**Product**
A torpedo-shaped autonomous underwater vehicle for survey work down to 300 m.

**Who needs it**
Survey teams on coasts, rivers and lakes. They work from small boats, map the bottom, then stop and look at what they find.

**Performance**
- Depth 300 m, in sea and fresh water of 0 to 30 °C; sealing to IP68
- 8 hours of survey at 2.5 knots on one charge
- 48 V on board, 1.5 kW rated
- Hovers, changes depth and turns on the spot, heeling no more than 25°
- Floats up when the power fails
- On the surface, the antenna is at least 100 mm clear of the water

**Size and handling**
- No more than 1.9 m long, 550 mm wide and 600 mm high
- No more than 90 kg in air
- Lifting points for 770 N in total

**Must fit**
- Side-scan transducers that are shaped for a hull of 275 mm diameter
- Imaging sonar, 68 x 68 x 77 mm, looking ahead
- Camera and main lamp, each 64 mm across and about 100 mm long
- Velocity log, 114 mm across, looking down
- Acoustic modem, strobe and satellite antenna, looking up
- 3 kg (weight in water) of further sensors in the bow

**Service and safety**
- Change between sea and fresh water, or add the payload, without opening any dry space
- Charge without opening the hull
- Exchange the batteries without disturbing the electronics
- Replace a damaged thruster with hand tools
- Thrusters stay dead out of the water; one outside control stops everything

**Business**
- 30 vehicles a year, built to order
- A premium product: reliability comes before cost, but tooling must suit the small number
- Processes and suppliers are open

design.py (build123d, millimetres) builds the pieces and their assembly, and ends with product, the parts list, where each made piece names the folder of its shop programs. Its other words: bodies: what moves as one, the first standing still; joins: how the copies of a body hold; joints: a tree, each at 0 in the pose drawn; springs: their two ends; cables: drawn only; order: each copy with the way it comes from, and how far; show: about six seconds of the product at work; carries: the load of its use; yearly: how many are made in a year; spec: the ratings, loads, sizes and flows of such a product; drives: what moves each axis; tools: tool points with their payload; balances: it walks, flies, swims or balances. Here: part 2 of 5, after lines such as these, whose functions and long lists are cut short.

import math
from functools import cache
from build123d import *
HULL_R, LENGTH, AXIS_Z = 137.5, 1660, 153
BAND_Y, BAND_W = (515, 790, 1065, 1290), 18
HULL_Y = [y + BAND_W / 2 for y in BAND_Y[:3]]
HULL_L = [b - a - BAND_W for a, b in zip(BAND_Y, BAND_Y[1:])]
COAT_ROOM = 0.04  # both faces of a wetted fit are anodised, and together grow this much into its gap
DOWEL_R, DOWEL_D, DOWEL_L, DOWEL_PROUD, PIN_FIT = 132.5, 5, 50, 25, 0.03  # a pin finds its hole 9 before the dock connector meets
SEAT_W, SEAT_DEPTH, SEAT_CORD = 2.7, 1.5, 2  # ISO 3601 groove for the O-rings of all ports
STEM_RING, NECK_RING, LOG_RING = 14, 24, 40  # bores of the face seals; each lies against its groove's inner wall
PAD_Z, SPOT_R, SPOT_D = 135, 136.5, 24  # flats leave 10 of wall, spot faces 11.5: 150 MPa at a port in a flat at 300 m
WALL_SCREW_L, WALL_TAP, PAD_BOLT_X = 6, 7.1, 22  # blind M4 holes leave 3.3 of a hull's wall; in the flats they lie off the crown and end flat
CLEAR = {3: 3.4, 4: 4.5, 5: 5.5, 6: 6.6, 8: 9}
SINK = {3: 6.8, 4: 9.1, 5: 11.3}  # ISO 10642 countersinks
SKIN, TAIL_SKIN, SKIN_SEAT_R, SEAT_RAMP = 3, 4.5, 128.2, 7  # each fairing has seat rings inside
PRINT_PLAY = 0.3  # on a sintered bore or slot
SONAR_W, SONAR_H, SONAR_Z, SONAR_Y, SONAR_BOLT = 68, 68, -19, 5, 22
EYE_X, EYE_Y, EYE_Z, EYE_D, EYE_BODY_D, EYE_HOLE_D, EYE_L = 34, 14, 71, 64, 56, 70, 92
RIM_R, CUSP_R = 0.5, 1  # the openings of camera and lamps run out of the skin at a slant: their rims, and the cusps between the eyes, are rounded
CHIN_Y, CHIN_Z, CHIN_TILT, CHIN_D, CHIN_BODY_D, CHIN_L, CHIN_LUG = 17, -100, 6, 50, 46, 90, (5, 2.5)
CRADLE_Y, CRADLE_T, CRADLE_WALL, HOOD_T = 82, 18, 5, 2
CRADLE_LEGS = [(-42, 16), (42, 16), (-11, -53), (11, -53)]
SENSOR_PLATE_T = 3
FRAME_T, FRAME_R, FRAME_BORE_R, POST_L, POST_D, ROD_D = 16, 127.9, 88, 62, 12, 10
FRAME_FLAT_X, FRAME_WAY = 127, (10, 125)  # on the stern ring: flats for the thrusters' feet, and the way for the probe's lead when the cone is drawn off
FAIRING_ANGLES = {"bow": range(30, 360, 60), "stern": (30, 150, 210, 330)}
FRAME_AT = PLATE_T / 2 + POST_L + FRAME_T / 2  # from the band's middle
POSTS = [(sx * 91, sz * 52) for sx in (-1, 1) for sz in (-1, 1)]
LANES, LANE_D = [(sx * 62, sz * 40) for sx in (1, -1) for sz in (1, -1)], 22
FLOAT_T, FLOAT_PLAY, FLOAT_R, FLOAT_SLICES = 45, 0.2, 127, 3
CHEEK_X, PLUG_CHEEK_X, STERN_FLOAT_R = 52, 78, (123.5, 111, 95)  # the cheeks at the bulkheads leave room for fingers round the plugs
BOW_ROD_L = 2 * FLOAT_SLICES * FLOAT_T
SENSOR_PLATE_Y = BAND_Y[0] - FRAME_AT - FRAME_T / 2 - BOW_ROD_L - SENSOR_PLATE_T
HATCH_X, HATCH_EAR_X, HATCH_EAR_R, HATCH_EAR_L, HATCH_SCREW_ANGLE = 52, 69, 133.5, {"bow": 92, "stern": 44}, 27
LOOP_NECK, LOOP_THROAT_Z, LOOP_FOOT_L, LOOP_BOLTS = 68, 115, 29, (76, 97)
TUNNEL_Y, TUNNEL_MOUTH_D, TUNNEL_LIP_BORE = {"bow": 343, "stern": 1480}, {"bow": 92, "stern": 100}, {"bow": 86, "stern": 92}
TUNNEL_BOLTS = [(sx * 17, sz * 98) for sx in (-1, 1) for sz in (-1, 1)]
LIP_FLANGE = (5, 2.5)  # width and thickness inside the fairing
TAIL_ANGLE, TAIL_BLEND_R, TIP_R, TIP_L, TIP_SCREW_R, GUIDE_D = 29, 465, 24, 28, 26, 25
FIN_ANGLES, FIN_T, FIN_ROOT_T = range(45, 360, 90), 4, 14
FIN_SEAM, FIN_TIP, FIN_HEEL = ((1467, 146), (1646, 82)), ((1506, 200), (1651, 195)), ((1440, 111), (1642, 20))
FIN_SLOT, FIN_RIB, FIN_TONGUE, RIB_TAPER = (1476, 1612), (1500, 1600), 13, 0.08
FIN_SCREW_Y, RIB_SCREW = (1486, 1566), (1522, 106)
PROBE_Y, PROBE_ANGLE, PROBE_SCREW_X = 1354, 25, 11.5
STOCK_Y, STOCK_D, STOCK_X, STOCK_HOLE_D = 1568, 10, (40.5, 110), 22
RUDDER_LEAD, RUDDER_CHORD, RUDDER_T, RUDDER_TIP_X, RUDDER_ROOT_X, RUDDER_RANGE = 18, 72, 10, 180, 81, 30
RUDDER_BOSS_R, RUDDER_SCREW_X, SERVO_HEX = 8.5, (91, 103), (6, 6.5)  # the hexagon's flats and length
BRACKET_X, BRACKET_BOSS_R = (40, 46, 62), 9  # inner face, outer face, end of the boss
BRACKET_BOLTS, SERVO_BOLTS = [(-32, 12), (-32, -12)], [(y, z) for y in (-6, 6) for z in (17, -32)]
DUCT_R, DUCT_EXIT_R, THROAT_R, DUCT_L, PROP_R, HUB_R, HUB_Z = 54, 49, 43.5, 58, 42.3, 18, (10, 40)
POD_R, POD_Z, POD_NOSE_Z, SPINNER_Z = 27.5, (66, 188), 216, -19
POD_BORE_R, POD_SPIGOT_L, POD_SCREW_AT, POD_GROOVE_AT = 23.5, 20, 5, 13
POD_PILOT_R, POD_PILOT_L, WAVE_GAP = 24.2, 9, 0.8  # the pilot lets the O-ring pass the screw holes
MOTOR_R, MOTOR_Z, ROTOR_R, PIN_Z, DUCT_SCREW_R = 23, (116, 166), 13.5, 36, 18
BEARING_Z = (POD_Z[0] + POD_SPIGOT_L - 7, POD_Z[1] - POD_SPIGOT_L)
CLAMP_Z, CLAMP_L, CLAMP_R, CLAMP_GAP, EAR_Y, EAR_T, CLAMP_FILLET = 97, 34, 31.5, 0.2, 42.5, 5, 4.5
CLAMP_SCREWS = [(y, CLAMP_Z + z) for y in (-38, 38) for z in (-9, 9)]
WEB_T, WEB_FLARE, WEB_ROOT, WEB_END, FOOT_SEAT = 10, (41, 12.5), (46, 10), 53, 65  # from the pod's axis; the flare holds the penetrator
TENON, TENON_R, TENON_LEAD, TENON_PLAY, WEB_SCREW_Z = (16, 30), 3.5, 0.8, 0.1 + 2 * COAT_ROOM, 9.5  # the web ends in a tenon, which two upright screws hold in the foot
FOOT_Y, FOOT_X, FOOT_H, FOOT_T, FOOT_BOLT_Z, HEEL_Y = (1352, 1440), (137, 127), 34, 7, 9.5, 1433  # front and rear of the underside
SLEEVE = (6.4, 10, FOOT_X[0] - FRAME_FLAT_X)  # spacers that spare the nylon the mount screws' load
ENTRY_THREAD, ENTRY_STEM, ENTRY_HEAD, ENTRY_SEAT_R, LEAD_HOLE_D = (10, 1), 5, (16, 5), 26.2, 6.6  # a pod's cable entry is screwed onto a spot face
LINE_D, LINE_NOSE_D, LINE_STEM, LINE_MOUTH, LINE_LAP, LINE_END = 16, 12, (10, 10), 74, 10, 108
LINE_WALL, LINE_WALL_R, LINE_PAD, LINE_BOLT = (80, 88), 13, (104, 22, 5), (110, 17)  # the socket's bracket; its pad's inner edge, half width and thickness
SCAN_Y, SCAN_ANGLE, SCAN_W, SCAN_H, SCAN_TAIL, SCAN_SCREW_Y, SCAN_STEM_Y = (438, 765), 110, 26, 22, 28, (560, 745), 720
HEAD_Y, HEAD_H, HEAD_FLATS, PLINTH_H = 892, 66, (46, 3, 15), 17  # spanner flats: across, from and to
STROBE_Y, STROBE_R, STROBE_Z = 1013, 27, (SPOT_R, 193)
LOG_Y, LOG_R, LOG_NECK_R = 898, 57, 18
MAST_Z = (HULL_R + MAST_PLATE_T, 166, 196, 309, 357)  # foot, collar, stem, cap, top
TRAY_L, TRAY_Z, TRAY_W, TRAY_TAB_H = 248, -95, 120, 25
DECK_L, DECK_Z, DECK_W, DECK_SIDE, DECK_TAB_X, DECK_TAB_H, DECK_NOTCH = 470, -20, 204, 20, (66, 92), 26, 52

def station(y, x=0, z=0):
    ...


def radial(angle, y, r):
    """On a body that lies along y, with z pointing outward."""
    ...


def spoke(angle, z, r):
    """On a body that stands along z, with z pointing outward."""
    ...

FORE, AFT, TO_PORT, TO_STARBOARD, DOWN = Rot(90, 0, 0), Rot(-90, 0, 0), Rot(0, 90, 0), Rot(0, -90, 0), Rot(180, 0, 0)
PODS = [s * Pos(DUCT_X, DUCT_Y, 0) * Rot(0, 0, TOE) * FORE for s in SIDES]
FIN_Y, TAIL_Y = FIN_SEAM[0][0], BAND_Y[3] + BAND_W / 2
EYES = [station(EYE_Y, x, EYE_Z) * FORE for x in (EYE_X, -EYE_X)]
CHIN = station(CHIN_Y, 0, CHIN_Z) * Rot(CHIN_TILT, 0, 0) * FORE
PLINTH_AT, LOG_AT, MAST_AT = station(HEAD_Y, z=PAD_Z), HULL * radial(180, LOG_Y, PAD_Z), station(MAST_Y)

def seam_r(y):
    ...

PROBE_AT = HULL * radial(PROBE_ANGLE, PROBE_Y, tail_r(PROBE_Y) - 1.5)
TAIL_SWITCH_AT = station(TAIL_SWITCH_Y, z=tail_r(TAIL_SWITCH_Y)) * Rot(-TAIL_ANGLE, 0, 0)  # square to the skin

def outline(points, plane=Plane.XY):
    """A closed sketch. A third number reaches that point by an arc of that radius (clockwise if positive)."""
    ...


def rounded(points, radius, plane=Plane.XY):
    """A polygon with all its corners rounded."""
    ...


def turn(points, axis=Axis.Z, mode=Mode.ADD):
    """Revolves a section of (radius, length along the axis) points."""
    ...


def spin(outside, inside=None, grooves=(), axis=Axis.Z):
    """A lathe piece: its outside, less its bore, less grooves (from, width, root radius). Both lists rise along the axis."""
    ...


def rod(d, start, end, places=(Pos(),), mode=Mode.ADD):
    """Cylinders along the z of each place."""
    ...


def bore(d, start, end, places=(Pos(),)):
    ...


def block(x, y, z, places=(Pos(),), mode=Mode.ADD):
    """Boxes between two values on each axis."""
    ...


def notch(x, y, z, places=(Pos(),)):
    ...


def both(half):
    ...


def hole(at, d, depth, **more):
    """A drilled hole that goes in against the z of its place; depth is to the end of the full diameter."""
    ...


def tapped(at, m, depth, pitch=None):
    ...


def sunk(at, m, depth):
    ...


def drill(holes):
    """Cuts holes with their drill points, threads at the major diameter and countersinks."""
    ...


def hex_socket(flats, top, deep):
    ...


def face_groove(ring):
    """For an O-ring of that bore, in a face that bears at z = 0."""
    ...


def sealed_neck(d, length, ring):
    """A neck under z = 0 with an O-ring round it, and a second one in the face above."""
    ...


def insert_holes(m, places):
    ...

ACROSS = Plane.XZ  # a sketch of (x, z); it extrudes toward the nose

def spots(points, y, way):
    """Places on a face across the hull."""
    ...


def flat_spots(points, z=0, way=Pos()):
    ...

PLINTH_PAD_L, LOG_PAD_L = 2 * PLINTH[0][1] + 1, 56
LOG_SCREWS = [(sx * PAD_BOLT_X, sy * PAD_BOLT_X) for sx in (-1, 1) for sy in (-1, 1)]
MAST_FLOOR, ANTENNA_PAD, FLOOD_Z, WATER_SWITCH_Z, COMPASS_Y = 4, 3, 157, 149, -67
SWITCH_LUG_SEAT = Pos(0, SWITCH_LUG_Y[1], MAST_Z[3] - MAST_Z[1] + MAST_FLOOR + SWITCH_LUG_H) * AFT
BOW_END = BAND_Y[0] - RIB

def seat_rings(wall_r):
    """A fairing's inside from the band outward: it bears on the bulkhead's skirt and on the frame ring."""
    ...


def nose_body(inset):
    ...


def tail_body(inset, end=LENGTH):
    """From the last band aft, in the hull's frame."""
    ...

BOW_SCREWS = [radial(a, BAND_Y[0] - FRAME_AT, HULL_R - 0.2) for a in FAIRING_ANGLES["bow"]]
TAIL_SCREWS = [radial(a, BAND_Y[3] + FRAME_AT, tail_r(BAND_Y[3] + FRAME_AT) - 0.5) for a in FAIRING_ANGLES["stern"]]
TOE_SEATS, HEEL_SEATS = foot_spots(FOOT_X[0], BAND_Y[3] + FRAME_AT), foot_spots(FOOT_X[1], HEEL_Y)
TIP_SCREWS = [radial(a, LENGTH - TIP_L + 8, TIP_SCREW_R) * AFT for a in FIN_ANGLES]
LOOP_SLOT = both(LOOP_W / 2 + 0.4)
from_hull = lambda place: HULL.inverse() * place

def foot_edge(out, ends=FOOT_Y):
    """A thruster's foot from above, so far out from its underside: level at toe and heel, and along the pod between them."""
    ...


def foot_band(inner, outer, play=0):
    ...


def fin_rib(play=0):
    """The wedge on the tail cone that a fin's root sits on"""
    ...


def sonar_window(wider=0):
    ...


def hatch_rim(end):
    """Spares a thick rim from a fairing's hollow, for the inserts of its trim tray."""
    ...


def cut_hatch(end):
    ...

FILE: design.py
@cache
def make_bow_fairing():
    with BuildPart() as p:
        add(nose_body(0))
        with BuildPart(mode=Mode.SUBTRACT):
            add(nose_body(SKIN))
            front, back = SENSOR_PLATE_Y - 3, SENSOR_PLATE_Y + SENSOR_PLATE_T + 3  # a third seat ring bears on the sensor plate
            turn([(HULL_R, front - SEAT_RAMP), (SKIN_SEAT_R, front), (SKIN_SEAT_R, back), (HULL_R, back + 2 * SEAT_RAMP)], Axis.Y, Mode.SUBTRACT)
            hatch_rim("bow")
        with BuildSketch(ACROSS):
            add(sonar_window())
        extrude(amount=-CRADLE_Y, mode=Mode.SUBTRACT)
        with BuildSketch(ACROSS) as optics:  # these openings run straight aft, so that the fairing slides off over camera and lamps
            with Locations((-EYE_X, EYE_Z), (EYE_X, EYE_Z)):
                Circle(EYE_HOLE_D / 2)
            fillet([v for v in optics.vertices() if abs(v.X) < CUSP_R], CUSP_R)
            with Locations((0, CHIN_Z)):
                Circle(CHIN_D / 2 + 1.5)
                Rectangle(CHIN_LUG[0] + 3, CHIN_D / 2 + CHIN_LUG[1] + 0.6, align=(Align.CENTER, Align.MAX))
        extrude(amount=-SENSOR_PLATE_Y, mode=Mode.SUBTRACT)
        fillet([e for e in p.edges(Select.NEW) if nose_body(0).shell().distance_to(e @ 0.5) < 0.01], RIM_R)
        cut_hatch("bow")
        bore(TUNNEL_MOUTH_D["bow"] + PRINT_PLAY, -150, 150, [Pos(0, TUNNEL_Y["bow"], 0)])
        notch(LOOP_SLOT, (BAND_Y[0] - LOOP_NECK - 2, BOW_END), (100, 150))
        drill([*[sunk(at, 4, 11) for at in BOW_SCREWS], hole(Pos(0, BOW_END, -DOWEL_R) * AFT, DOWEL_D + 0.4, 7.5)])
    return p.part


@cache
def make_tail_cone():
    probe = from_hull(PROBE_AT)
    with BuildPart() as p:
        add(tail_body(0))
        add([Rot(0, a, 0) * fin_rib() for a in FIN_ANGLES])
        for side in (Pos(), Rot(0, 180, 0)):  # seats for the thrusters' feet
            extrude(side * foot_band(-5, 0), FOOT_H / 2, both=True)
            extrude(side * foot_band(0, FOOT_T, PRINT_PLAY), FOOT_H / 2 + PRINT_PLAY, both=True, mode=Mode.SUBTRACT)
        with BuildPart(mode=Mode.SUBTRACT):
            add(tail_body(TAIL_SKIN, LENGTH - TIP_L))
            notch((FOOT_X[1] - 14, HULL_R), (HEEL_Y - 8, HEEL_Y + 24), both(FOOT_H / 2), [Pos(), Rot(0, 180, 0)])  # pads for the heels' inserts
            hatch_rim("stern")
            turn([(0, TAIL_Y), *[(r, BAND_Y[3] + y) for r, y in seat_rings(HULL_R - TAIL_SKIN + 0.5)], (HULL_R, LENGTH), (0, LENGTH)], Axis.Y, Mode.INTERSECT)
            notch(both(19), both(10), (-7.5, 5), [probe])  # a pad for the probe's screws
        bore(GUIDE_D + 0.3, LENGTH - TIP_L, LENGTH, [AFT])
        bore(TUNNEL_MOUTH_D["stern"] + PRINT_PLAY, -150, 150, [Pos(0, TUNNEL_Y["stern"], 0)])
        bore(STOCK_HOLE_D, -100, 100, [Pos(0, STOCK_Y, 0) * TO_PORT])
        notch(LOOP_SLOT, (TAIL_Y, BAND_Y[3] + LOOP_NECK + 2), (100, 150))
        bore(CLEAR[3], -9, 0, TIP_SCREWS)
        bore(7.5, 0, 30, TIP_SCREWS)
        bore(SLEEVE[1] + 2 * PRINT_PLAY, -20, 0, TOE_SEATS)
        insert_holes(5, HEEL_SEATS)
        bore(CLEAR[3], -4, 4, [radial(a, *RIB_SCREW) * TO_PORT for a in FIN_ANGLES])
        bore(LINE_D + 2, -90, -50, [from_hull(pod) * Pos(0, 0, CLAMP_Z) * TO_PORT for pod in PODS])  # the thrusters' connectors pass here
        cut_hatch("stern")
        notch(both(16.5), both(8.5), (0, 5), [probe])
        bore(6, -12, 0, [probe])
        bore(2.3, -12, 0, [probe * Pos(x, 0, 0) for x in both(PROBE_SCREW_X)])
        bore(6, -10, 1, [from_hull(TAIL_SWITCH_AT)])
        drill([*[sunk(at, 4, 11) | {"lead": 2} for at in TAIL_SCREWS], hole(Pos(0, TAIL_Y, -DOWEL_R) * FORE, DOWEL_D + 0.4, 7.5)])
    return p.part


def tunnel_lip(end, outer, skin, inner):
    """The black mouth of a tunnel, flush with the fairing; its flange is glued to the skin's inside."""
    at = Pos(0, -TUNNEL_Y[end], 0)
    with BuildPart() as p:
        rod(TUNNEL_MOUTH_D[end], 40, 150)
        add(at * outer, mode=Mode.INTERSECT)
        with BuildPart():
            rod(TUNNEL_MOUTH_D[end] + 2 * LIP_FLANGE[0], 40, 150)
            add(at * skin, mode=Mode.INTERSECT)
        bore(TUNNEL_LIP_BORE[end], 40, 150)
        add(at * inner, mode=Mode.SUBTRACT)
    return p.part


@cache
def core(r):
    """The round room that the fairings slide over."""
    return Solid.make_cylinder(r, LENGTH, Plane(origin=(0, 0, 0), z_dir=(0, 1, 0)))


@cache
def make_bow_lip():
    return tunnel_lip("bow", nose_body(0), core(HULL_R - SKIN - 0.05), core(SKIN_SEAT_R))


@cache
def make_stern_lip():
    return tunnel_lip("stern", tail_body(0), tail_body(TAIL_SKIN + 0.05), tail_body(TAIL_SKIN + LIP_FLANGE[1]))


# ======== Fins and rudders
FIN_SIDE = Plane((0, -FIN_Y, 0), (0, 1, 0), (1, 0, 0))  # a sketch of (station, radius)
FIN_SCREWS = [*[(y, seam_r(y) - FIN_TONGUE / 2) for y in FIN_SCREW_Y], RIB_SCREW]
fin_spots = lambda x, way: [Pos(x, y - FIN_Y, r) * way for y, r in FIN_SCREWS]


@cache
def make_fin_root():
    with BuildPart() as p:
        side = lambda x, lead, trail, top: outline([(FIN_HEEL[0][0] + lead, FIN_HEEL[0][1] - top - lead / 3), (1530, 40), (FIN_HEEL[1][0] - trail, FIN_HEEL[1][1]),
                                                    *[(y, seam_r(y) - top) for y in (FIN_SEAM[1][0] - trail, FIN_SEAM[0][0] + lead)]], FIN_SIDE.offset(x))
        loft([side(-FIN_ROOT_T / 2, 8, 20, 2), side(-FIN_T / 2 - 1, 0, 0, 0), side(FIN_T / 2 + 1, 0, 0, 0), side(FIN_ROOT_T / 2, 8, 20, 2)], ruled=True)
        add(Pos(0, -FIN_Y, 0) * tail_body(0), mode=Mode.SUBTRACT)
        notch(both(FIN_T / 2 + 0.2), (FIN_SLOT[0] - FIN_Y, FIN_SLOT[1] - FIN_Y), (0, 200))
        add(Pos(0, -FIN_Y, 0) * fin_rib(0.25), mode=Mode.SUBTRACT)
        drill([sunk(at, 3, 5) for at in fin_spots(FIN_ROOT_T / 2, TO_PORT)])
        bore(4, -5, 0, fin_spots(-FIN_ROOT_T / 2, TO_STARBOARD))
    return p.part


def fin_outline():
    y0, y1 = FIN_SLOT[0] + 0.3, FIN_SLOT[1] - 0.3
    edge = [FIN_SEAM[0], (y0, seam_r(y0)), (y0, seam_r(y0) - FIN_TONGUE), (y1, seam_r(y1) - FIN_TONGUE), (y1, seam_r(y1)), FIN_SEAM[1], *FIN_TIP[::-1]]
    with BuildSketch() as s:
        Polygon(*[(y - FIN_Y, r) for y, r in edge], align=None)
        fillet([v for v in s.vertices() if v.Y > FIN_SEAM[0][1] + 1], 3)
        with Locations(*[(y - FIN_Y, r) for y, r in FIN_SCREWS[:2]]):
            Circle(CLEAR[3] / 2, mode=Mode.SUBTRACT)
    return s.sketch


@cache
def make_fin():
    with BuildPart() as p:
        extrude(fin_outline(), FIN_T, (0, 0, 1))
    return p.part


FIN_IN_ROOT = Location(Plane.YZ.offset(-FIN_T / 2))


RUDDER_SCREWS = [Pos(x, 0, RUDDER_BOSS_R - 0.7) for x in RUDDER_SCREW_X]


@cache
def make_rudder():
    nose, tail, slope = -RUDDER_LEAD, RUDDER_CHORD - RUDDER_LEAD, math.tan(math.radians(TAIL_ANGLE - 6))
    with BuildPart() as p:
        with BuildSketch(Plane.YZ.offset(RUDDER_ROOT_X - 30)):
            with BuildLine():
                EllipticalCenterArc((0, 0), RUDDER_LEAD, RUDDER_T / 2, start_angle=90, arc_size=180)
                for way in (1, -1):
                    TangentArc((0, way * RUDDER_T / 2), (tail, way * 0.6), tangent=(1, 0))
                Line((tail, 0.6), (tail, -0.6))
            make_face()
        extrude(amount=RUDDER_TIP_X - RUDDER_ROOT_X + 30)
        with Locations(TO_PORT):
            add(rudder_boss())
        root = [(RUDDER_ROOT_X - y * slope, y) for y in (nose - 1, tail + 1)]
        extrude(outline([*root, (0, tail + 1), (0, nose - 1)]), 10, both=True, mode=Mode.SUBTRACT)
        bore(STOCK_D + PRINT_PLAY, 0, STOCK_X[1], [TO_PORT])
        drill([sunk(at, 3, 2 * RUDDER_BOSS_R) | {"lead": 2} for at in RUDDER_SCREWS])
    return p.part


def rudder_boss():
    with BuildPart(mode=Mode.PRIVATE) as p:
        spin([(RUDDER_BOSS_R, RUDDER_ROOT_X - 10), (RUDDER_BOSS_R, STOCK_X[1]), (4, STOCK_X[1] + 6)])
    return p.part


STOCK_R, STOCK_SEAT, STOCK_HEX, STOCK_PILOT = STOCK_D / 2 - 0.02, 72.5, (SERVO_HEX[0] + 0.05, 7), (6.2, 9)
STOCK_OUTSIDE = [(STOCK_R - 0.5, STOCK_X[0]), (STOCK_R, STOCK_X[0] + 0.5), (STOCK_R, STOCK_X[1] - 0.5), (STOCK_R - 0.5, STOCK_X[1])]
STOCK_INSIDE = [(STOCK_PILOT[0] / 2, STOCK_X[0]), (STOCK_PILOT[0] / 2, STOCK_X[0] + STOCK_PILOT[1]), (1.7, STOCK_X[0] + STOCK_PILOT[1]), (1.7, STOCK_SEAT), (3, STOCK_SEAT), (3, STOCK_X[1])]
STOCK_HOLES = [tapped(spoke(180, x, STOCK_R), 3, STOCK_D + 1) for x in RUDDER_SCREW_X]


@cache
def make_rudder_stock():
    """From cold-drawn bar, for its yield of 310 MPa; the broached hexagon takes the servo's output."""
    with BuildPart() as p:
        spin(STOCK_OUTSIDE, STOCK_INSIDE)
        hex_socket(STOCK_HEX[0], STOCK_X[0] + STOCK_HEX[1], STOCK_HEX[1])
        drill(STOCK_HOLES)
    return p.part


BRACKET_OUTLINE = [(-41, -21), (-13, -21), (-13, -38), (11, -38), (11, 23), (-41, 23)]
BUSH_L, BUSH_FLANGE = 20, (18, 1)
BRACKET_T, BRACKET_H = BRACKET_X[1] - BRACKET_X[0], BRACKET_X[2] - BRACKET_X[0]
BRACKET_HOLES = [*[sunk(at, 5, BRACKET_T + 0.5) for at in flat_spots(BRACKET_BOLTS, BRACKET_T)], *[sunk(at, 3, BRACKET_T + 0.5) for at in flat_spots(SERVO_BOLTS, BRACKET_T)]]
BRACKET_ON_STOCK = Location(Plane.YZ.offset(BRACKET_X[0]))


@cache
def make_servo_bracket():
    with BuildPart() as p:
        extrude(rounded(BRACKET_OUTLINE, 4.5), BRACKET_T, (0, 0, 1))
        rod(2 * BRACKET_BOSS_R, BRACKET_T, BRACKET_H)
        bore(12, 0, BRACKET_H)  # H7 for the bush
        bore(BUSH_FLANGE[0] + 0.4, 0, BUSH_FLANGE[1])  # the servo shuts the bush's flange in here
        turn([(0, BUSH_FLANGE[1]), (6.5, BUSH_FLANGE[1]), (6, BUSH_FLANGE[1] + 0.5), (0, BUSH_FLANGE[1] + 0.5)], mode=Mode.SUBTRACT)
        drill(BRACKET_HOLES)
    return p.part


GUIDE_OUTSIDE = [(31.5, -8), (32, -7.5), (32, 0), (GUIDE_D / 2, 0), (GUIDE_D / 2, TIP_L - 0.5), (GUIDE_D / 2 - 0.5, TIP_L)]
TIP_CAP_D, GUIDE_FLOOR = 18, 8
GUIDE_INSIDE = [(6, -8), (6, GUIDE_FLOOR), (TIP_CAP_D / 2 + 0.25, GUIDE_FLOOR), (TIP_CAP_D / 2 + 0.25, TIP_L)]  # M12 x 1.5 for the tether's socket
GUIDE_HOLES = [tapped(Rot(0, 0, a) * Pos(TIP_SCREW_R, 0, 0), 3, 9) for a in FIN_ANGLES]


@cache
def make_fibre_guide():
    with BuildPart() as p:
        spin(GUIDE_OUTSIDE, GUIDE_INSIDE)
        drill(GUIDE_HOLES)
    return p.part


# ======== Main thrusters
POD_SCREW_ANGLES, STRUT_ANGLES = (60, 180, 300), (0, 120, 240)
POD_SPIGOT_R, POD_STEP_R, POD_GROOVE_R, POD_FLANGE_Z, SEAL_Z = POD_BORE_R - 0.03 - COAT_ROOM, POD_PILOT_R - 0.05 - COAT_ROOM, POD_BORE_R - SEAT_DEPTH, POD_Z[0] - 6, 42
pod_screws = lambda z, r: [spoke(a, z, r) for a in POD_SCREW_ANGLES]
POD_SCREW_Z = (POD_Z[0] + POD_SCREW_AT, POD_Z[1] - POD_SCREW_AT)
TUBE_OUTSIDE = [(POD_R - 0.3, POD_Z[0]), (POD_R, POD_Z[0] + 0.3), (POD_R, POD_Z[1] - 0.3), (POD_R - 0.3, POD_Z[1])]
TUBE_MOUTH = [(POD_PILOT_R + 0.3, 0), (POD_PILOT_R, 0.8), (POD_PILOT_R, POD_PILOT_L), (POD_BORE_R, POD_PILOT_L + 2)]
TUBE_LAND = (MOTOR_R - 1.5, POD_Z[0] + POD_SPIGOT_L + 2)  # stops the stator, and lengthens the cable entry's thread
TUBE_INSIDE = [*[(r, POD_Z[0] + z) for r, z in TUBE_MOUTH], (POD_BORE_R, TUBE_LAND[1]), TUBE_LAND, (TUBE_LAND[0], MOTOR_Z[0]),
               (MOTOR_R, MOTOR_Z[0]), (MOTOR_R, MOTOR_Z[1]), (POD_BORE_R, MOTOR_Z[1] + 1.5), *[(r, POD_Z[1] - z) for r, z in TUBE_MOUTH[::-1]]]
TUBE_HOLES = [sunk(at, 3, 5) for z in POD_SCREW_Z for at in pod_screws(z, POD_R)]
inboard = lambda length: spoke(180, CLAMP_Z, length)  # along the web, from the pod's axis
ENTRY_HOLE, ENTRY_SPOT_D = tapped(inboard(ENTRY_SEAT_R), ENTRY_THREAD[0], 8, ENTRY_THREAD[1]), ENTRY_HEAD[0] + 0.5
POD_SPIGOT = [(POD_STEP_R, 0), (POD_STEP_R, POD_PILOT_L - 0.8), (POD_SPIGOT_R, POD_PILOT_L + 0.5), (POD_SPIGOT_R, POD_SPIGOT_L - 1.6), (POD_SPIGOT_R - 0.6, POD_SPIGOT_L)]


@cache
def make_pod_tube():
    with BuildPart() as p:
        spin(TUBE_OUTSIDE, TUBE_INSIDE)
        bore(ENTRY_SPOT_D, 0, 2, [ENTRY_HOLE["at"]])
        drill([*TUBE_HOLES, ENTRY_HOLE])
    return p.part


NOSE_OUTSIDE = [*[(r, POD_Z[1] - z) for r, z in POD_SPIGOT[::-1]], (POD_R, POD_Z[1]), (POD_R, POD_NOSE_Z - POD_R), (0, POD_NOSE_Z, -POD_R)]
# The pod is filled with oil. A sprung piston in its nose, with the sea behind it, holds the oil 0.1 to 0.7 bar over the water at any depth.
# Its stem is flush with the nose at the right charge: it then stands at half stroke, with as much oil in reserve for cold and depth as room for heat
CYLINDER_R, CYLINDER_Z, PISTON_L, PISTON_STROKE, TELLTALE_D = 9.5, (BEARING_Z[1] + 7, POD_NOSE_Z - 9), 8, (-7, 7), 5
PISTON_Z, SPRING_D, SPRING_WIRE, SPRING_FREE = CYLINDER_Z[0] - PISTON_STROKE[0], 12, 1, 27
SPRING_Z, TELLTALE_BORE_R = (PISTON_Z + PISTON_L, CYLINDER_Z[1]), TELLTALE_D / 2 + 0.15
NOSE_INSIDE = [(11.4, BEARING_Z[1]), (11, BEARING_Z[1] + 0.4), (11, CYLINDER_Z[0]),  # 608, H7
               (CYLINDER_R + 0.4, CYLINDER_Z[0]), (CYLINDER_R, CYLINDER_Z[0] + 1.1), (CYLINDER_R, CYLINDER_Z[1]), (TELLTALE_BORE_R, CYLINDER_Z[1]), (TELLTALE_BORE_R, POD_NOSE_Z)]
NOSE_GROOVES = [(POD_Z[1] - POD_GROOVE_AT - SEAT_W, SEAT_W, POD_GROOVE_R)]
NOSE_VENT = hole(Pos(0, 0, POD_NOSE_Z - POD_R) * Rot(0, -22, 0) * Pos(0, 0, POD_R), 2.5, 8.5)
NOSE_HOLES = [*[tapped(at, 3, 6) for at in pod_screws(POD_SCREW_Z[1], POD_STEP_R)], NOSE_VENT]


@cache
def make_pod_nose():
    with BuildPart() as p:
        spin(NOSE_OUTSIDE, NOSE_INSIDE, NOSE_GROOVES)
        drill(NOSE_HOLES)
    return p.part


PISTON_R, PISTON_SEAL_Z, PISTON_RELIEF = CYLINDER_R - 0.08, 4.3, (13.5, 1.5)  # the relief clears the shaft's end
PISTON_BOSS, PISTON_TIP = (SPRING_D / 2 - SPRING_WIRE - 0.2, CYLINDER_Z[1] - PISTON_Z - PISTON_STROKE[1]), POD_NOSE_Z - PISTON_Z  # the boss guides the spring, and is the stop
PISTON_OUTSIDE = [(PISTON_R - 0.5, 0), (PISTON_R, 0.5), (PISTON_R, PISTON_L - 0.5), (PISTON_R - 0.5, PISTON_L), (PISTON_BOSS[0], PISTON_L), (PISTON_BOSS[0], PISTON_BOSS[1] - 0.5),
                  (PISTON_BOSS[0] - 0.5, PISTON_BOSS[1]), (TELLTALE_D / 2, PISTON_BOSS[1]), (TELLTALE_D / 2, PISTON_TIP - 0.5), (TELLTALE_D / 2 - 0.5, PISTON_TIP)]
PISTON_GROOVES = [(PISTON_SEAL_Z - SEAT_W / 2, SEAT_W, CYLINDER_R - 1.75)]


@cache
def make_compensator_piston():
    with BuildPart() as p:
        spin(PISTON_OUTSIDE, grooves=PISTON_GROOVES)
        bore(PISTON_RELIEF[0], 0, PISTON_RELIEF[1])
    return p.part


TAIL_END, WAVE_Z, GLAND_R = POD_Z[0] + POD_SPIGOT_L, BEARING_Z[0] - WAVE_GAP, 13
# The shaft's seal lies between a shoulder and a circlip, which holds it against the oil's pressure
SEAL_SEAT = (SEAL_Z + 3, SEAL_Z + 10)
CLIP_T, CLIP_GROOVE_D, CLIP_GROOVE_W = 1, 19, 1.1  # DIN 472, 18 x 1

POD_TAIL_OUTSIDE = [(GLAND_R - 0.5, SEAL_Z), (GLAND_R, SEAL_Z + 0.5), (GLAND_R, POD_FLANGE_Z), (POD_R, POD_FLANGE_Z), (POD_R, POD_Z[0]), *[(r, POD_Z[0] + z) for r, z in POD_SPIGOT]]
POD_TAIL_INSIDE = [(9.5, SEAL_Z), (9, SEAL_Z + 1.3), (9, SEAL_SEAT[1]), (7, SEAL_SEAT[1]),  # seal 8 x 18
                   (7, WAVE_Z), (11, WAVE_Z), (11, TAIL_END - 0.4), (11.4, TAIL_END)]  # bearing 608
POD_TAIL_GROOVES = [(POD_Z[0] + POD_GROOVE_AT, SEAT_W, POD_GROOVE_R)]
duct_screws = lambda z: [Rot(0, 0, a + 30) * Pos(DUCT_SCREW_R, 0, z) * DOWN for a in STRUT_ANGLES]
# With the duct off and the nose down, oil is pumped in through a check valve until it leaves the bleed hole under the shaft's seal free of air.
# That hole is shut, and pumping goes on until the piston's stem is flush. The valve holds the charge while the fill screw goes in
FILL_SPOT, FILL_SCREW_L, VALVE_L, BLEED_SINK = Pos(0, DUCT_SCREW_R, POD_FLANGE_Z) * DOWN, 6, 7, 0.5
VALVE_SPOT, BLEED_SPOT = FILL_SPOT * Pos(0, 0, -FILL_SCREW_L - 1), spoke(90, POD_FLANGE_Z - 5, GLAND_R - BLEED_SINK)
POD_TAIL_HOLES = [*[tapped(at, 3, 6) for at in pod_screws(POD_SCREW_Z[0], POD_STEP_R)], *[tapped(at, 3, 7) for at in duct_screws(POD_FLANGE_Z)],
                  tapped(FILL_SPOT, 5, FILL_SCREW_L + VALVE_L + 2.5), hole(FILL_SPOT, 2.5, TAIL_END - POD_FLANGE_Z + 0.5),
                  tapped(BLEED_SPOT * Pos(0, 0, BLEED_SINK), 3, 7.5) | {"countersink": SINK[3] + 2 * BLEED_SINK}]


@cache
def make_pod_tail():
    with BuildPart() as p:
        spin(POD_TAIL_OUTSIDE, POD_TAIL_INSIDE, POD_TAIL_GROOVES)
        bore(CLIP_GROOVE_D, SEAL_SEAT[0] - CLIP_GROOVE_W, SEAL_SEAT[0])
        drill(POD_TAIL_HOLES)
    return p.part


SHAFT_Z, SHAFT_STEP, SHAFT_TIP_R, SHAFT_TIP_L = (-9.5, BEARING_Z[1] + 8), HUB_Z[0] + 2, 2.3, 7
PROP_SEAT_R, SHAFT_R, SEAT_R, ROTOR_SEAT_R, SEAT_Z = 3.48, 3.99, 4.003, 4.985, BEARING_Z[0] - 3
SHAFT_TIP = [(SHAFT_TIP_R - 0.3, SHAFT_Z[0]), (SHAFT_TIP_R, SHAFT_Z[0] + 0.3), (SHAFT_TIP_R, SHAFT_Z[0] + SHAFT_TIP_L - 0.7), (3, SHAFT_Z[0] + SHAFT_TIP_L), (3, SHAFT_STEP)]
SHAFT_OUTSIDE = [*SHAFT_TIP, (PROP_SEAT_R, SHAFT_STEP + 0.5), (PROP_SEAT_R, HUB_Z[1]), (SHAFT_R, SEAL_Z), (SHAFT_R, SEAT_Z),
                 (SEAT_R, SEAT_Z + 1), (SEAT_R, TAIL_END), (5.5, TAIL_END), (5.5, MOTOR_Z[0]),
                 (ROTOR_SEAT_R, MOTOR_Z[0]), (ROTOR_SEAT_R, BEARING_Z[1] - 1), (4.7, BEARING_Z[1]), (SEAT_R, BEARING_Z[1]), (SEAT_R, SHAFT_Z[1] - 0.5), (SEAT_R - 0.5, SHAFT_Z[1])]
SHAFT_HOLES = [hole(spoke(0, PIN_Z, PROP_SEAT_R), 2.8, 8.5, ream=3 - PIN_FIT)]


@cache
def make_propeller_shaft():
    """A plain tip for the spinner's lock screw, M6 for the spinner, 6.96 under the propeller so that the seal's lips pass clear of the
    pin's hole, 7.98 and hard chromed under the seal, 8 k5 for the bearings, 9.97 for the bonded rotor."""
    with BuildPart() as p:
        spin(SHAFT_OUTSIDE)
        drill(SHAFT_HOLES)
    return p.part


SPINNER_OUTSIDE = [(1.5, SPINNER_Z), (HUB_R, HUB_Z[0] - 2, -90), (HUB_R, HUB_Z[0])]
SPINNER_THREAD, SPINNER_LOCK = tapped(Pos(0, 0, HUB_Z[0]), 6, 14.1) | {"depth": 20.1}, spoke(90, SHAFT_Z[0] + 2.2, SHAFT_TIP_R + 6)
SPINNER_HOLES = [SPINNER_THREAD, tapped(SPINNER_LOCK * Pos(0, 0, 3), 3, 10.5)]


@cache
def make_spinner():
    with BuildPart() as p:
        spin(SPINNER_OUTSIDE)
        drill(SPINNER_HOLES)
    return p.part


def blade(hub_r, tip_r, middle, pitch, chords):
    """A Kaplan blade along x: lens sections, each set to the helix of that pitch, trimmed to the tip circle."""
    with BuildPart(mode=Mode.PRIVATE) as p:
        for k, chord in enumerate(chords):
            r = hub_r * 0.7 + (tip_r + 2 - hub_r * 0.7) * k / (len(chords) - 1)
            with BuildSketch(Plane.YZ.offset(r)):
                with Locations((0, middle)):
                    Ellipse(chord / 2, 2 - 0.8 * k / (len(chords) - 1), rotation=-math.degrees(math.atan(pitch / (2 * math.pi * r))))
        loft()
        rod(2 * tip_r, middle - 30, middle + 30, [Rot(0, 0, 180)], Mode.INTERSECT)
    return p.part


@cache
def make_starboard_propeller():
    with BuildPart() as p:
        rod(2 * HUB_R, *HUB_Z)
        with PolarLocations(0, 4, 45):
            add(blade(HUB_R, PROP_R, sum(HUB_Z) / 2, 115, (24, 26, 30, 36)))
        bore(7 + PRINT_PLAY, *HUB_Z)
        notch(both(9.5), both((3 + PRINT_PLAY) / 2), (PIN_Z - 1.5, HUB_Z[1]))  # for the drive pin
    return p.part


@cache
def make_port_propeller():
    with BuildPart() as p:
        mirror(make_starboard_propeller(), Plane.XZ)
    return p.part


DUCT_SEAT_Z, DUCT_BLEND, STRUT_POCKET = POD_FLANGE_Z - 6, (18, 42), (9, 7, 1.5)  # an S blends the exit ring into the lip, which has a pocket over each strut
DUCT_BLEND_R = ((DUCT_BLEND[1] - DUCT_BLEND[0]) ** 2 + (DUCT_R - DUCT_EXIT_R) ** 2) / 4 / (DUCT_R - DUCT_EXIT_R)


@cache
def make_duct():
    with BuildPart() as p:
        waist = ((DUCT_EXIT_R + DUCT_R) / 2, sum(DUCT_BLEND) / 2, DUCT_BLEND_R)
        turn([(THROAT_R + 1, 0), (DUCT_EXIT_R, 0), (DUCT_EXIT_R, DUCT_BLEND[0]), waist, (DUCT_R, DUCT_BLEND[1], -DUCT_BLEND_R), (DUCT_R, DUCT_L - 3),
              (DUCT_R - 5, DUCT_L - 1, -3), (THROAT_R, DUCT_L - 20, -36), (THROAT_R, 8)])
        spin([(HUB_R + 1, SEAL_Z), (POD_R, POD_FLANGE_Z, -40)])
        bore(2 * GLAND_R + PRINT_PLAY, SEAL_Z, POD_FLANGE_Z)
        for a in STRUT_ANGLES:
            with BuildSketch(Plane(spoke(a, SEAL_Z + 8, HUB_R))):
                SlotOverall(12, 4)
            extrude(amount=DUCT_R - HUB_R - 3)
        notch(both(STRUT_POCKET[0] / 2), both(STRUT_POCKET[1] / 2), (-STRUT_POCKET[2], 1), [spoke(a, SEAL_Z + 8, DUCT_R) for a in STRUT_ANGLES])
        bore(CLEAR[3], -7, 0, duct_screws(DUCT_SEAT_Z))
        bore(6.2, 0, 14, duct_screws(DUCT_SEAT_Z))
        bore(10.4, 0, 3.3, [FILL_SPOT])
        notch((0, DUCT_SCREW_R), both(4), (POD_FLANGE_Z - 3.3, POD_FLANGE_Z), [Rot(0, 0, 90)])
    return p.part


CLAMP_SPAN = (CLAMP_Z - CLAMP_L / 2, CLAMP_Z + CLAMP_L / 2)
clamp_spots = lambda x, way: [Pos(x, y, z) * way for y, z in CLAMP_SCREWS]


def clamp_outline(web):
    """Half a clamp with its ears, on the -x side of the pod's axis. Its screws take 0.4 N m, and the slit stays open."""
    back = -CLAMP_GAP - EAR_T
    with BuildSketch() as s:
        Circle(CLAMP_R)
        Rectangle(-2 * back, 2 * EAR_Y)
        if web:
            edge = [(-POD_R, WEB_FLARE[1] + 1), (-WEB_FLARE[0], WEB_T / 2), (-WEB_ROOT[0], WEB_T / 2), (2 - WEB_END, WEB_ROOT[1]), (-FOOT_SEAT, WEB_ROOT[1])]
            Polygon(*edge, *[(x, -y) for x, y in edge[::-1]], align=None)
        fillet([v for v in s.vertices() if 2.5 - WEB_END < v.X < 0 and abs(v.Y) < EAR_Y - 1], CLAMP_FILLET)
        with Locations((-CLAMP_GAP, 0)):
            Rectangle(CLAMP_R + 1, 3 * EAR_Y, align=(Align.MIN, Align.CENTER), mode=Mode.SUBTRACT)
        Circle(POD_R, mode=Mode.SUBTRACT)
    return s.sketch


CAP_SINKS = [sunk(at, 3, EAR_T + 0.5) for at in clamp_spots(-CLAMP_GAP - EAR_T, TO_STARBOARD)]


@cache
def make_clamp_cap():
    with BuildPart() as p:
        extrude(Pos(0, 0, CLAMP_SPAN[0]) * clamp_outline(False), CLAMP_L, (0, 0, 1))
        drill(CAP_SINKS)
    return p.part


web_spots = lambda y: [Pos(-(WEB_END + FOOT_SEAT) / 2, y, CLAMP_Z + z) * AFT for z in both(WEB_SCREW_Z)]
ENTRY_POCKET = (ENTRY_SPOT_D, ENTRY_SEAT_R + ENTRY_HEAD[1] + 0.3)  # takes the cable entry's head, which clocks the pod
EAR_TAPS = [tapped(at, 3, EAR_T + 1) for at in clamp_spots(-CLAMP_GAP, TO_PORT)]
LINE_FLAT, LINE_LOCK_L = LINE_STEM[0] / 2 - 1, 4  # a set screw on a flat holds the plug and clocks it
LINE_LOCK = Pos(LINE_STEM[1] / 2 - FOOT_SEAT, TENON[0] / 2, CLAMP_Z) * AFT
TENON_TAPS = [*[tapped(at, 4, TENON[0] + 1.5) for at in web_spots(TENON[0] / 2)], tapped(LINE_LOCK, 3, 5)]
LEAD_HOLES = [hole(inboard(FOOT_SEAT), LEAD_HOLE_D, FOOT_SEAT - ENTRY_POCKET[1] + 0.5), hole(inboard(FOOT_SEAT), LINE_STEM[0], LINE_STEM[1] + 0.5, point=0)]


def tenon(less=0):
    """Its section, as (along the pod, upright)."""
    with BuildSketch() as s:
        RectangleRounded(TENON[1] - less, TENON[0] - less, TENON_R - less / 2)
    return s.sketch


@cache
def make_thruster_mount():
    with BuildPart() as p:
        extrude(Pos(0, 0, CLAMP_SPAN[0]) * clamp_outline(True), CLAMP_L, (0, 0, 1))
        notch((-FOOT_SEAT, -WEB_END), both(EAR_Y), CLAMP_SPAN)
        extrude(inboard(WEB_END) * tenon(TENON_PLAY), FOOT_SEAT - WEB_END)
        chamfer(p.edges().group_by(Axis.X)[0], TENON_LEAD)
        bore(ENTRY_POCKET[0], 0, ENTRY_POCKET[1], [inboard(0)])
        drill([*EAR_TAPS, *TENON_TAPS, *LEAD_HOLES])
    return p.part


FOOT_AT = Pos(FOOT_X[1], FOOT_Y[0], 0)  # the foot's own origin, in the hull's frame
WEB_BOLTS = web_spots(FOOT_H / 2)
on_foot = lambda at: FOOT_AT.inverse() * at
POD_ON_FOOT = on_foot(from_hull(PODS[0]))
FOOT_HOLES = [*[hole(on_foot(at) * Pos(0, 0, FOOT_T), CLEAR[m], FOOT_T + 0.5) for m, seats in ((6, TOE_SEATS), (5, HEEL_SEATS)) for at in seats[:2]],
              *[sunk(POD_ON_FOOT * at, 4, (FOOT_H - TENON[0]) / 2 + 0.5) for at in WEB_BOLTS]]


def foot_outline():
    """A plate on the tail cone, with a boss for the tenon."""
    under, (toe, *_, heel) = foot_edge(0), foot_edge(FOOT_T)
    front, back = ((from_hull(PODS[0]) * Pos(-WEB_END, 0, CLAMP_Z + z)).position for z in (CLAMP_L / 2 + 2, -CLAMP_L / 2 - 0.5))
    hollows = [under[1], (toe[0], front.Y - (front.X - toe[0])), (heel[0], back.Y)]
    with BuildSketch() as s:
        add(on_foot(outline([*under, heel, hollows[2], (back.X, back.Y), (front.X, front.Y), hollows[1], toe])))
        ends = s.vertices().group_by(Axis.Y)
        chamfer([max(end, key=lambda v: v.X) for end in (ends[0], ends[-1])], 1.5)
        fillet([v for v in s.vertices() if any((Vector(v) - on_foot(Pos(*at)).position).length < 0.1 for at in hollows)], CLAMP_FILLET)
    return s.sketch


@cache
def make_mount_foot():
    with BuildPart() as p:
        extrude(foot_outline(), FOOT_H / 2, both=True)
        extrude(POD_ON_FOOT * inboard(WEB_END - 1) * tenon(), FOOT_SEAT - WEB_END + 2, mode=Mode.SUBTRACT)
        drill(FOOT_HOLES)
    return p.part


LINE_BRACKET_AT, LINE_KEY = Pos(0, BAND_Y[3] + FRAME_AT + FRAME_T / 2, 0), LINE_D / 2 - 0.8  # a flat in the bore clocks the socket
line_bolts = lambda y: spots([(LINE_BOLT[0], z) for z in both(LINE_BOLT[1])], y, AFT)


@cache
def make_socket_bracket():
    """On the stern frame ring's aft face; its wall stands square to the thruster's web"""
    web, (inner, half, thick) = LINE_BRACKET_AT.inverse() * from_hull(PODS[0]) * inboard(0), LINE_PAD
    with BuildPart() as p:
        rod(2 * LINE_WALL_R, *LINE_WALL, [web])
        block((-2 * LINE_WALL_R, 0), both(LINE_WALL_R), LINE_WALL, [web])
        notch(both(HULL_R), (-FRAME_T, 0), both(half))
        block((inner, STERN_FLOAT_R[0]), (0, thick), both(half))
        with BuildSketch(Plane(web).offset(LINE_WALL[0])) as s:
            Circle((LINE_D + PRINT_PLAY) / 2)
            with Locations((LINE_KEY + PRINT_PLAY / 2, 0)):
                Rectangle(LINE_D, LINE_D, align=(Align.MIN, Align.CENTER), mode=Mode.SUBTRACT)
        extrude(s.sketch, LINE_WALL[1] - LINE_WALL[0], mode=Mode.SUBTRACT)
        bore(CLEAR[4], 0, thick, line_bolts(0))
    return p.part


# ======== Bought sensors and fittings
@cache
def make_sonar():
    deep = CRADLE_Y - SONAR_Y
    with BuildPart() as p:
        Box(SONAR_W, SONAR_H, deep, align=(Align.CENTER, Align.CENTER, Align.MAX))
        fillet([*p.edges().filter_by(Axis.Z), *p.edges().group_by(Axis.Z)[-1]], 5)
        notch(both(6.5), both(1), (-1.5, 0), flat_spots([(x, y) for x in (-18, 0, 18) for y in both(SONAR_H / 2 - 6)]))
        rod(12, -deep - 12, -deep)
        bore(4, -deep, 9 - deep, flat_spots(SONAR_SCREWS))
    return p.part


SONAR_SCREWS = [(sx * SONAR_BOLT, sy * SONAR_BOLT) for sx in (-1, 1) for sy in (-1, 1)]


def optic(d, body_d, length):
    """A pressure can with a bezel at z = 0 and a lead boss behind."""
    spin([(5, -length - 8), (5, -length), (body_d / 2 - 1, -length), (body_d / 2, 1 - length), (body_d / 2, -44), (d / 2, -40), (d / 2, -1.5), (d / 2 - 1.5, 0)])


def lamp(d, body_d, length, screws, lug=None):
    with BuildPart() as p:
        optic(d, body_d, length)
        if lug:
            block(both(lug[0] / 2), (-d / 2 - lug[1], 2 - d / 2), (-9, -1.5))
        bore(0.72 * d, -1.5, 0)
        bore(4, -1.5, 0, [Rot(0, 0, 360 * k / screws) * Pos(0.425 * d, 0, 0) for k in range(screws)])
    return p.part


@cache
def make_upper_lamp():
    return lamp(EYE_D, EYE_BODY_D, EYE_L, 8)


@cache
def make_lower_lamp():
    return lamp(CHIN_D, CHIN_BODY_D, CHIN_L, 4, CHIN_LUG)


@cache
def make_camera():
    with BuildPart() as p:
        optic(EYE_D, EYE_BODY_D, EYE_L)
        bore(34, -4, 0)
    return p.part


@cache
def make_camera_dome():
    with BuildPart() as p:
        turn([(0, -4), (17, -4), (17, -3), (0, 4, -24)])
    return p.part


@cache
def make_side_scan():
    y0, y1 = (y - SCAN_STEM_Y for y in SCAN_Y)
    hull = Pos(0, -SCAN_STEM_Y, -HULL_R)
    with BuildPart() as p:
        block(both(SCAN_W / 2), (y0, y1), (-12, SCAN_H))
        fillet(p.edges(), 11)
        block(both(SCAN_W / 2 - 3), (y1 - 14, y1 + SCAN_TAIL), (-2, 9))
        notch(both(SCAN_W / 2 - 6), (y1 + 1, y1 + SCAN_TAIL), (5, 9))  # the tail has two ribs, and two screw heads between them
        rod(6, 5, 7.5, flat_spots([(0, y1 + y) for y in (9, 21)]))
        bore(3, -2, 1, [Pos(way * SCAN_W / 2, y, SCAN_H / 2) * Rot(0, way * 90, 0) for way in (-1, 1) for y in (y0 + 16, y1 - 16)])
        add(hull * core(HULL_R), mode=Mode.SUBTRACT)
        for span in ((y0, HULL_Y[0] + 2 - SCAN_STEM_Y), (HULL_Y[0] + HULL_L[0] - 2 - SCAN_STEM_Y, y1 + SCAN_TAIL)):
            notch(both(SCAN_W), span, (-5, 0.5))  # clear of the neighbouring segments
        spin([(SCAN_STEM_R - 0.6, -14), (SCAN_STEM_R, -13), (SCAN_STEM_R, -7), (4.8, -7), (4.8, -5), (SCAN_STEM_R, -5), (SCAN_STEM_R, 1)])
        screws = flat_spots([(0, y - SCAN_STEM_Y) for y in SCAN_SCREW_Y])
        bore(CLEAR[4], -2, SCAN_H, screws)
        bore(7.6, SCAN_SEAT, SCAN_H, screws)
    return p.part


SCAN_SEAT, SCAN_STEM_R = 14, 5.95


@cache
def make_acoustic_head():
    with BuildPart() as p:
        spin([(6, -14), (6, 0), (30, 0), (30, 3), (27, 4), (27, 10), (31, 28), (32.5, 29), (32.5, 36), (34, 38), (34, HEAD_H - 1.5), (32.5, HEAD_H)])
        face_groove(STEM_RING)
        notch((HEAD_FLATS[0] / 2, 30), both(30), (HEAD_FLATS[1], HEAD_FLATS[2]), [Rot(0, 0, a) for a in range(0, 360, 90)])
        for a in range(30, 360, 60):
            with BuildSketch(Plane(spoke(a, HEAD_H - 15, 28))):
                SlotOverall(20, 10)
            extrude(amount=8, mode=Mode.SUBTRACT)
    return p.part


STROBE_H = STROBE_Z[1] - STROBE_Z[0]
LENS_R, LENS_Z = (19, 23), (7.5, STROBE_H - 3)


@cache
def make_strobe():
    with BuildPart() as p:
        spin([(2, -WALL_SCREW_L), (2, 0), (STROBE_R, 0), (STROBE_R, LENS_Z[0]), (LENS_R[0], LENS_Z[0]), (LENS_R[0], LENS_Z[1]), (STROBE_R, LENS_Z[1]), (STROBE_R, STROBE_H - 1), (STROBE_R - 1, STROBE_H)])
        rod(3.6, *LENS_Z, [Rot(0, 0, a) * Pos(STROBE_R - 2, 0, 0) for a in range(0, 360, 45)])  # guard bars
        face_groove(STEM_RING)  # its O-ring keeps the sea from the stud's hole
    return p.part


@cache
def make_strobe_lens():
    with BuildPart() as p:
        rod(2 * LENS_R[1], *LENS_Z)
        bore(2 * LENS_R[0], *LENS_Z)
    return p.part


LOG_H, LOG_SLOPE, LOG_CROWN_R, LOG_BEAM_R, LOG_NECK_L, LOG_SEAT = AXIS_Z - PAD_Z, 33, 18, 29, 14, 4
log_cone = lambda r: LOG_H - (r - LOG_CROWN_R) * math.tan(math.radians(LOG_SLOPE))


@cache
def make_velocity_log():
    with BuildPart() as p:
        spin([(LOG_R, -12), (LOG_R, log_cone(LOG_R)), (LOG_CROWN_R, LOG_H)])
        add(Pos(0, -LENGTH / 2, -PAD_Z) * core(HULL_R + 0.2), mode=Mode.SUBTRACT)
        block(both(26), both(LOG_PAD_L / 2 - 0.5), (0, 3))
        sealed_neck(2 * LOG_NECK_R, LOG_NECK_L, LOG_RING)
        bore(22, -0.5, 3, [Rot(0, 0, a) * Pos(LOG_BEAM_R, 0, log_cone(LOG_BEAM_R)) * Rot(0, LOG_SLOPE, 0) for a in range(0, 360, 90)])  # four beams
        bore(CLEAR[4], 0, LOG_H, flat_spots(LOG_SCREWS))
        bore(7.6, LOG_SEAT, LOG_H, flat_spots(LOG_SCREWS))
    return p.part


@cache
def make_probe():
    with BuildPart() as p:
        with BuildSketch():
            RectangleRounded(32, 16, 4)
        extrude(amount=3)
        spin([(7.5, 3), (7.5, 12), (6, 14)])
        bore(CLEAR[3], 0, 3, flat_spots([(x, 0) for x in both(PROBE_SCREW_X)]))
    return p.part


@cache
def make_water_switch():
    with BuildPart() as p:
        spin([(2.95, -7), (2.95, 0), (5.5, 0), (5.5, 3), (4.5, 4)])
    return p.part


@cache
def make_tail_switch():
    with BuildPart() as p:
        spin([(2.95, -7), (2.95, 0), (5.5, 0), (5.5, 3), (3, 3), (0, 6)])  # it ends in a prism
    return p.part


WATER_SWITCH_AT = MAST_AT * Pos(0, -62, WATER_SWITCH_Z) * FORE
UPPER_SWITCH_AT = MAST_AT * Pos(0, 0, MAST_Z[1]) * SWITCH_LUG_SEAT  # in the mast's cap


# ======== Frames and floats
FRAME_OUTSIDE = [(FRAME_R - 1, -FRAME_T / 2), (FRAME_R, 1 - FRAME_T / 2), (FRAME_R, FRAME_T / 2 - 1), (FRAME_R - 1, FRAME_T / 2)]
FRAME_INSIDE = [(FRAME_BORE_R + 1, -FRAME_T / 2), (FRAME_BORE_R, 1 - FRAME_T / 2), (FRAME_BORE_R, FRAME_T / 2 - 1), (FRAME_BORE_R + 1, FRAME_T / 2)]
FRAME_HOLES = [*[hole(at, CLEAR[6], FRAME_T + 0.5) for at in spots(POSTS, FRAME_T / 2, AFT)], *[sunk(at, 5, FRAME_T + 0.5) for at in spots(TUNNEL_BOLTS, FRAME_T / 2, AFT)],
               *[hole(radial(way * a, FRAME_T / 2, 104) * AFT, 20, FRAME_T + 0.5) for way in (-1, 1) for a in (22, 36, 49, 74, 106, 131, 144, 158)]]
frame_holes = lambda end: FRAME_HOLES + [tapped(radial(a, 0, FRAME_R), 4, 9.5) for a in FAIRING_ANGLES[end]]
STERN_FRAME_HOLES = frame_holes("stern") + [tapped(Rot(0, a, 0) * Pos(FRAME_FLAT_X, 0, z) * TO_PORT, 6, 11) for a in (0, 180) for z in both(FOOT_BOLT_Z)] + [
    tapped(Rot(0, a, 0) * at * DOWN, 4, 8.5) for a in (0, 180) for at in line_bolts(-FRAME_T / 2)]
PROBE_WAY = radial(-PROBE_ANGLE, FRAME_T / 2, FRAME_WAY[1]) * AFT


@cache
def make_bow_frame_ring():
    with BuildPart() as p:
        spin(FRAME_OUTSIDE, FRAME_INSIDE, axis=Axis.Y)
        drill(frame_holes("bow"))
    return p.part


@cache
def make_frame_ring():
    with BuildPart() as p:
        spin(FRAME_OUTSIDE, FRAME_INSIDE, axis=Axis.Y)
        notch((FRAME_FLAT_X, HULL_R), both(FRAME_T), both(30), [Pos(), Rot(0, 180, 0)])
        bore(FRAME_WAY[0], -FRAME_T, 0, [PROBE_WAY])
        notch(both(FRAME_WAY[0] / 2), (-FRAME_WAY[0], 0), (-FRAME_T, 0), [PROBE_WAY])
        drill(STERN_FRAME_HOLES)
    return p.part


TIE_RODS = {"Frame post": (POST_D, POST_L, 10), "Bow rod": (POST_D, BOW_ROD_L, FRAME_T + 10), "Stern rod": (POST_D, FLOAT_T, FRAME_T + 10),
            "Battery rod": (ROD_D, TRAY_L, 10), "Deck rod": (ROD_D, DECK_L, 10)}  # diameter, length, M6 stud
ROD_TAP, ROD_RELIEF = 13, (-2.5, 2.5, 2.3)


def rod_outside(d, length, stud):
    return [(2.3, -stud), (3, 0.7 - stud), (3, 0), (d / 2, 0), (d / 2, length - 0.5), (d / 2 - 0.5, length)]


def rod_holes(d, length, stud):
    """The M6 end, and a cross hole for a tommy bar."""
    return [tapped(Pos(0, 0, length), 6, ROD_TAP), hole(spoke(0, length - 28, d / 2), 3, d + 0.5)]


def tie_rod(name):
    with BuildPart() as p:
        spin(rod_outside(*TIE_RODS[name]), grooves=[ROD_RELIEF])
        drill(rod_holes(*TIE_RODS[name]))
    return p.part


@cache
def make_frame_post():
    return tie_rod("Frame post")


@cache
def make_bow_rod():
    return tie_rod("Bow rod")


@cache
def make_stern_rod():
    return tie_rod("Stern rod")


@cache
def make_battery_rod():
    return tie_rod("Battery rod")


@cache
def make_deck_rod():
    return tie_rod("Deck rod")


def circles(d, points):
    with Locations(*points):
        Circle(d / 2, mode=Mode.SUBTRACT)


FLOAT_H, ROD_HOLE_D, TRIM_ROOM_Z = FLOAT_T - FLOAT_PLAY, POST_D + 0.4, -63


@cache
def make_float_disc():
    with BuildPart() as p:
        with BuildSketch():
            Circle(FLOAT_R)
            circles(ROD_HOLE_D, POSTS + CRADLE_LEGS)  # for the rods, and for the heads of the cradle's screws
            circles(LANE_D, LANES)
            with Locations((0, TRIM_ROOM_Z)):
                RectangleRounded(2 * HATCH_X, FLOAT_R, 5.5, align=(Align.CENTER, Align.MAX), mode=Mode.SUBTRACT)
        extrude(amount=FLOAT_H)
    return p.part


def float_cheek(r, inner_x, hole_d=ROD_HOLE_D):
    """A segment of a disc, with holes at the rods, and open lanes for the leads where it reaches them."""
    with BuildPart() as p:
        with BuildSketch():
            Circle(r)
            with Locations((inner_x, 0)):
                Rectangle(r, 2 * r, align=(Align.MIN, Align.CENTER), mode=Mode.INTERSECT)
            if hole_d:
                circles(hole_d, POSTS)
            with Locations(*[(x - 10, z) for x, z in LANES[:2]]):
                SlotCenterToCenter(20, LANE_D + 2, mode=Mode.SUBTRACT)
        extrude(amount=FLOAT_H)
    return p.part


@cache
def make_float_cheek():
    return float_cheek(FLOAT_R, CHEEK_X)


@cache
def make_bulkhead_cheek():
    return float_cheek(FLOAT_R, PLUG_CHEEK_X)


LEAD_WAYS = [(2 * LINE_PAD[1] + 2, 10), (2 * LINE_WALL_R + 2, 36)]  # width and depth of the ways for the socket bracket's pad and wall


@cache
def make_stern_float():
    with BuildPart() as p:
        add(float_cheek(STERN_FLOAT_R[0], CHEEK_X))
        for wide, deep in LEAD_WAYS:
            notch((CHEEK_X, FLOAT_R), both(wide / 2), (FLOAT_H - deep, FLOAT_H))
    return p.part


@cache
def make_tail_float():
    return float_cheek(STERN_FLOAT_R[1], CHEEK_X, WASHER[1] + 2)


@cache
def make_tip_float():
    return float_cheek(STERN_FLOAT_R[2], CHEEK_X, None)


NOSE_FLOAT_R, NOSE_FLOAT_Z, NOSE_WAY_W = 123, 28, 14


@cache
def make_nose_float():
    """High in the nose, on the sensor plate, with a way for the lead of each upper optic."""
    with BuildPart() as p:
        with BuildSketch():
            Circle(NOSE_FLOAT_R)
            with Locations((0, NOSE_FLOAT_Z)):
                Rectangle(2 * NOSE_FLOAT_R, NOSE_FLOAT_R, align=(Align.CENTER, Align.MIN), mode=Mode.INTERSECT)
            circles(ROD_HOLE_D, POSTS)
            for way, lane in ((1, LANES[0]), (-1, LANES[2])):
                SlotCenterPoint(lane, (way * EYE_X, EYE_Z), NOSE_WAY_W, mode=Mode.SUBTRACT)
        extrude(amount=FLOAT_H)
    return p.part


@cache
def make_sensor_plate():
    with BuildPart() as p:
        with BuildSketch():
            Circle(FRAME_R)
            circles(CLEAR[6], POSTS)
            circles(CLEAR[5], CRADLE_LEGS)
            circles(LANE_D + 10, LANES)
            circles(56, [(0, 72)])
        extrude(amount=SENSOR_PLATE_T)
    return p.part


# Each optic lies in a slit ring: place, turned so that the slit is on its +x; bore; where the ring begins.
OPTIC_RINGS = [(EYES[0], EYE_BODY_D, EYE_Y - CRADLE_Y), (EYES[1] * Rot(0, 0, 180), EYE_BODY_D, EYE_Y - CRADLE_Y), (CHIN, CHIN_BODY_D, CHIN_Y - CRADLE_Y - 1)]
RING_EAR, RING_SLIT = 8, 2
ring_spot = lambda at, d, z, way: at * Pos(d / 2 + 10, way * RING_EAR, z - CRADLE_T / 2) * (AFT if way > 0 else FORE)
RING_WAYS = (1, -1, -1)
RING_SCREWS = [ring_spot(*ring, way) for ring, way in zip(OPTIC_RINGS, RING_WAYS)]
RING_INSERTS = [ring_spot(*ring, -way) for ring, way in zip(OPTIC_RINGS, RING_WAYS)]
CRADLE_AT = station(CRADLE_Y)
CRADLE_SONAR_SCREWS = spots([(x, z + SONAR_Z) for x, z in SONAR_SCREWS], CRADLE_T, AFT)
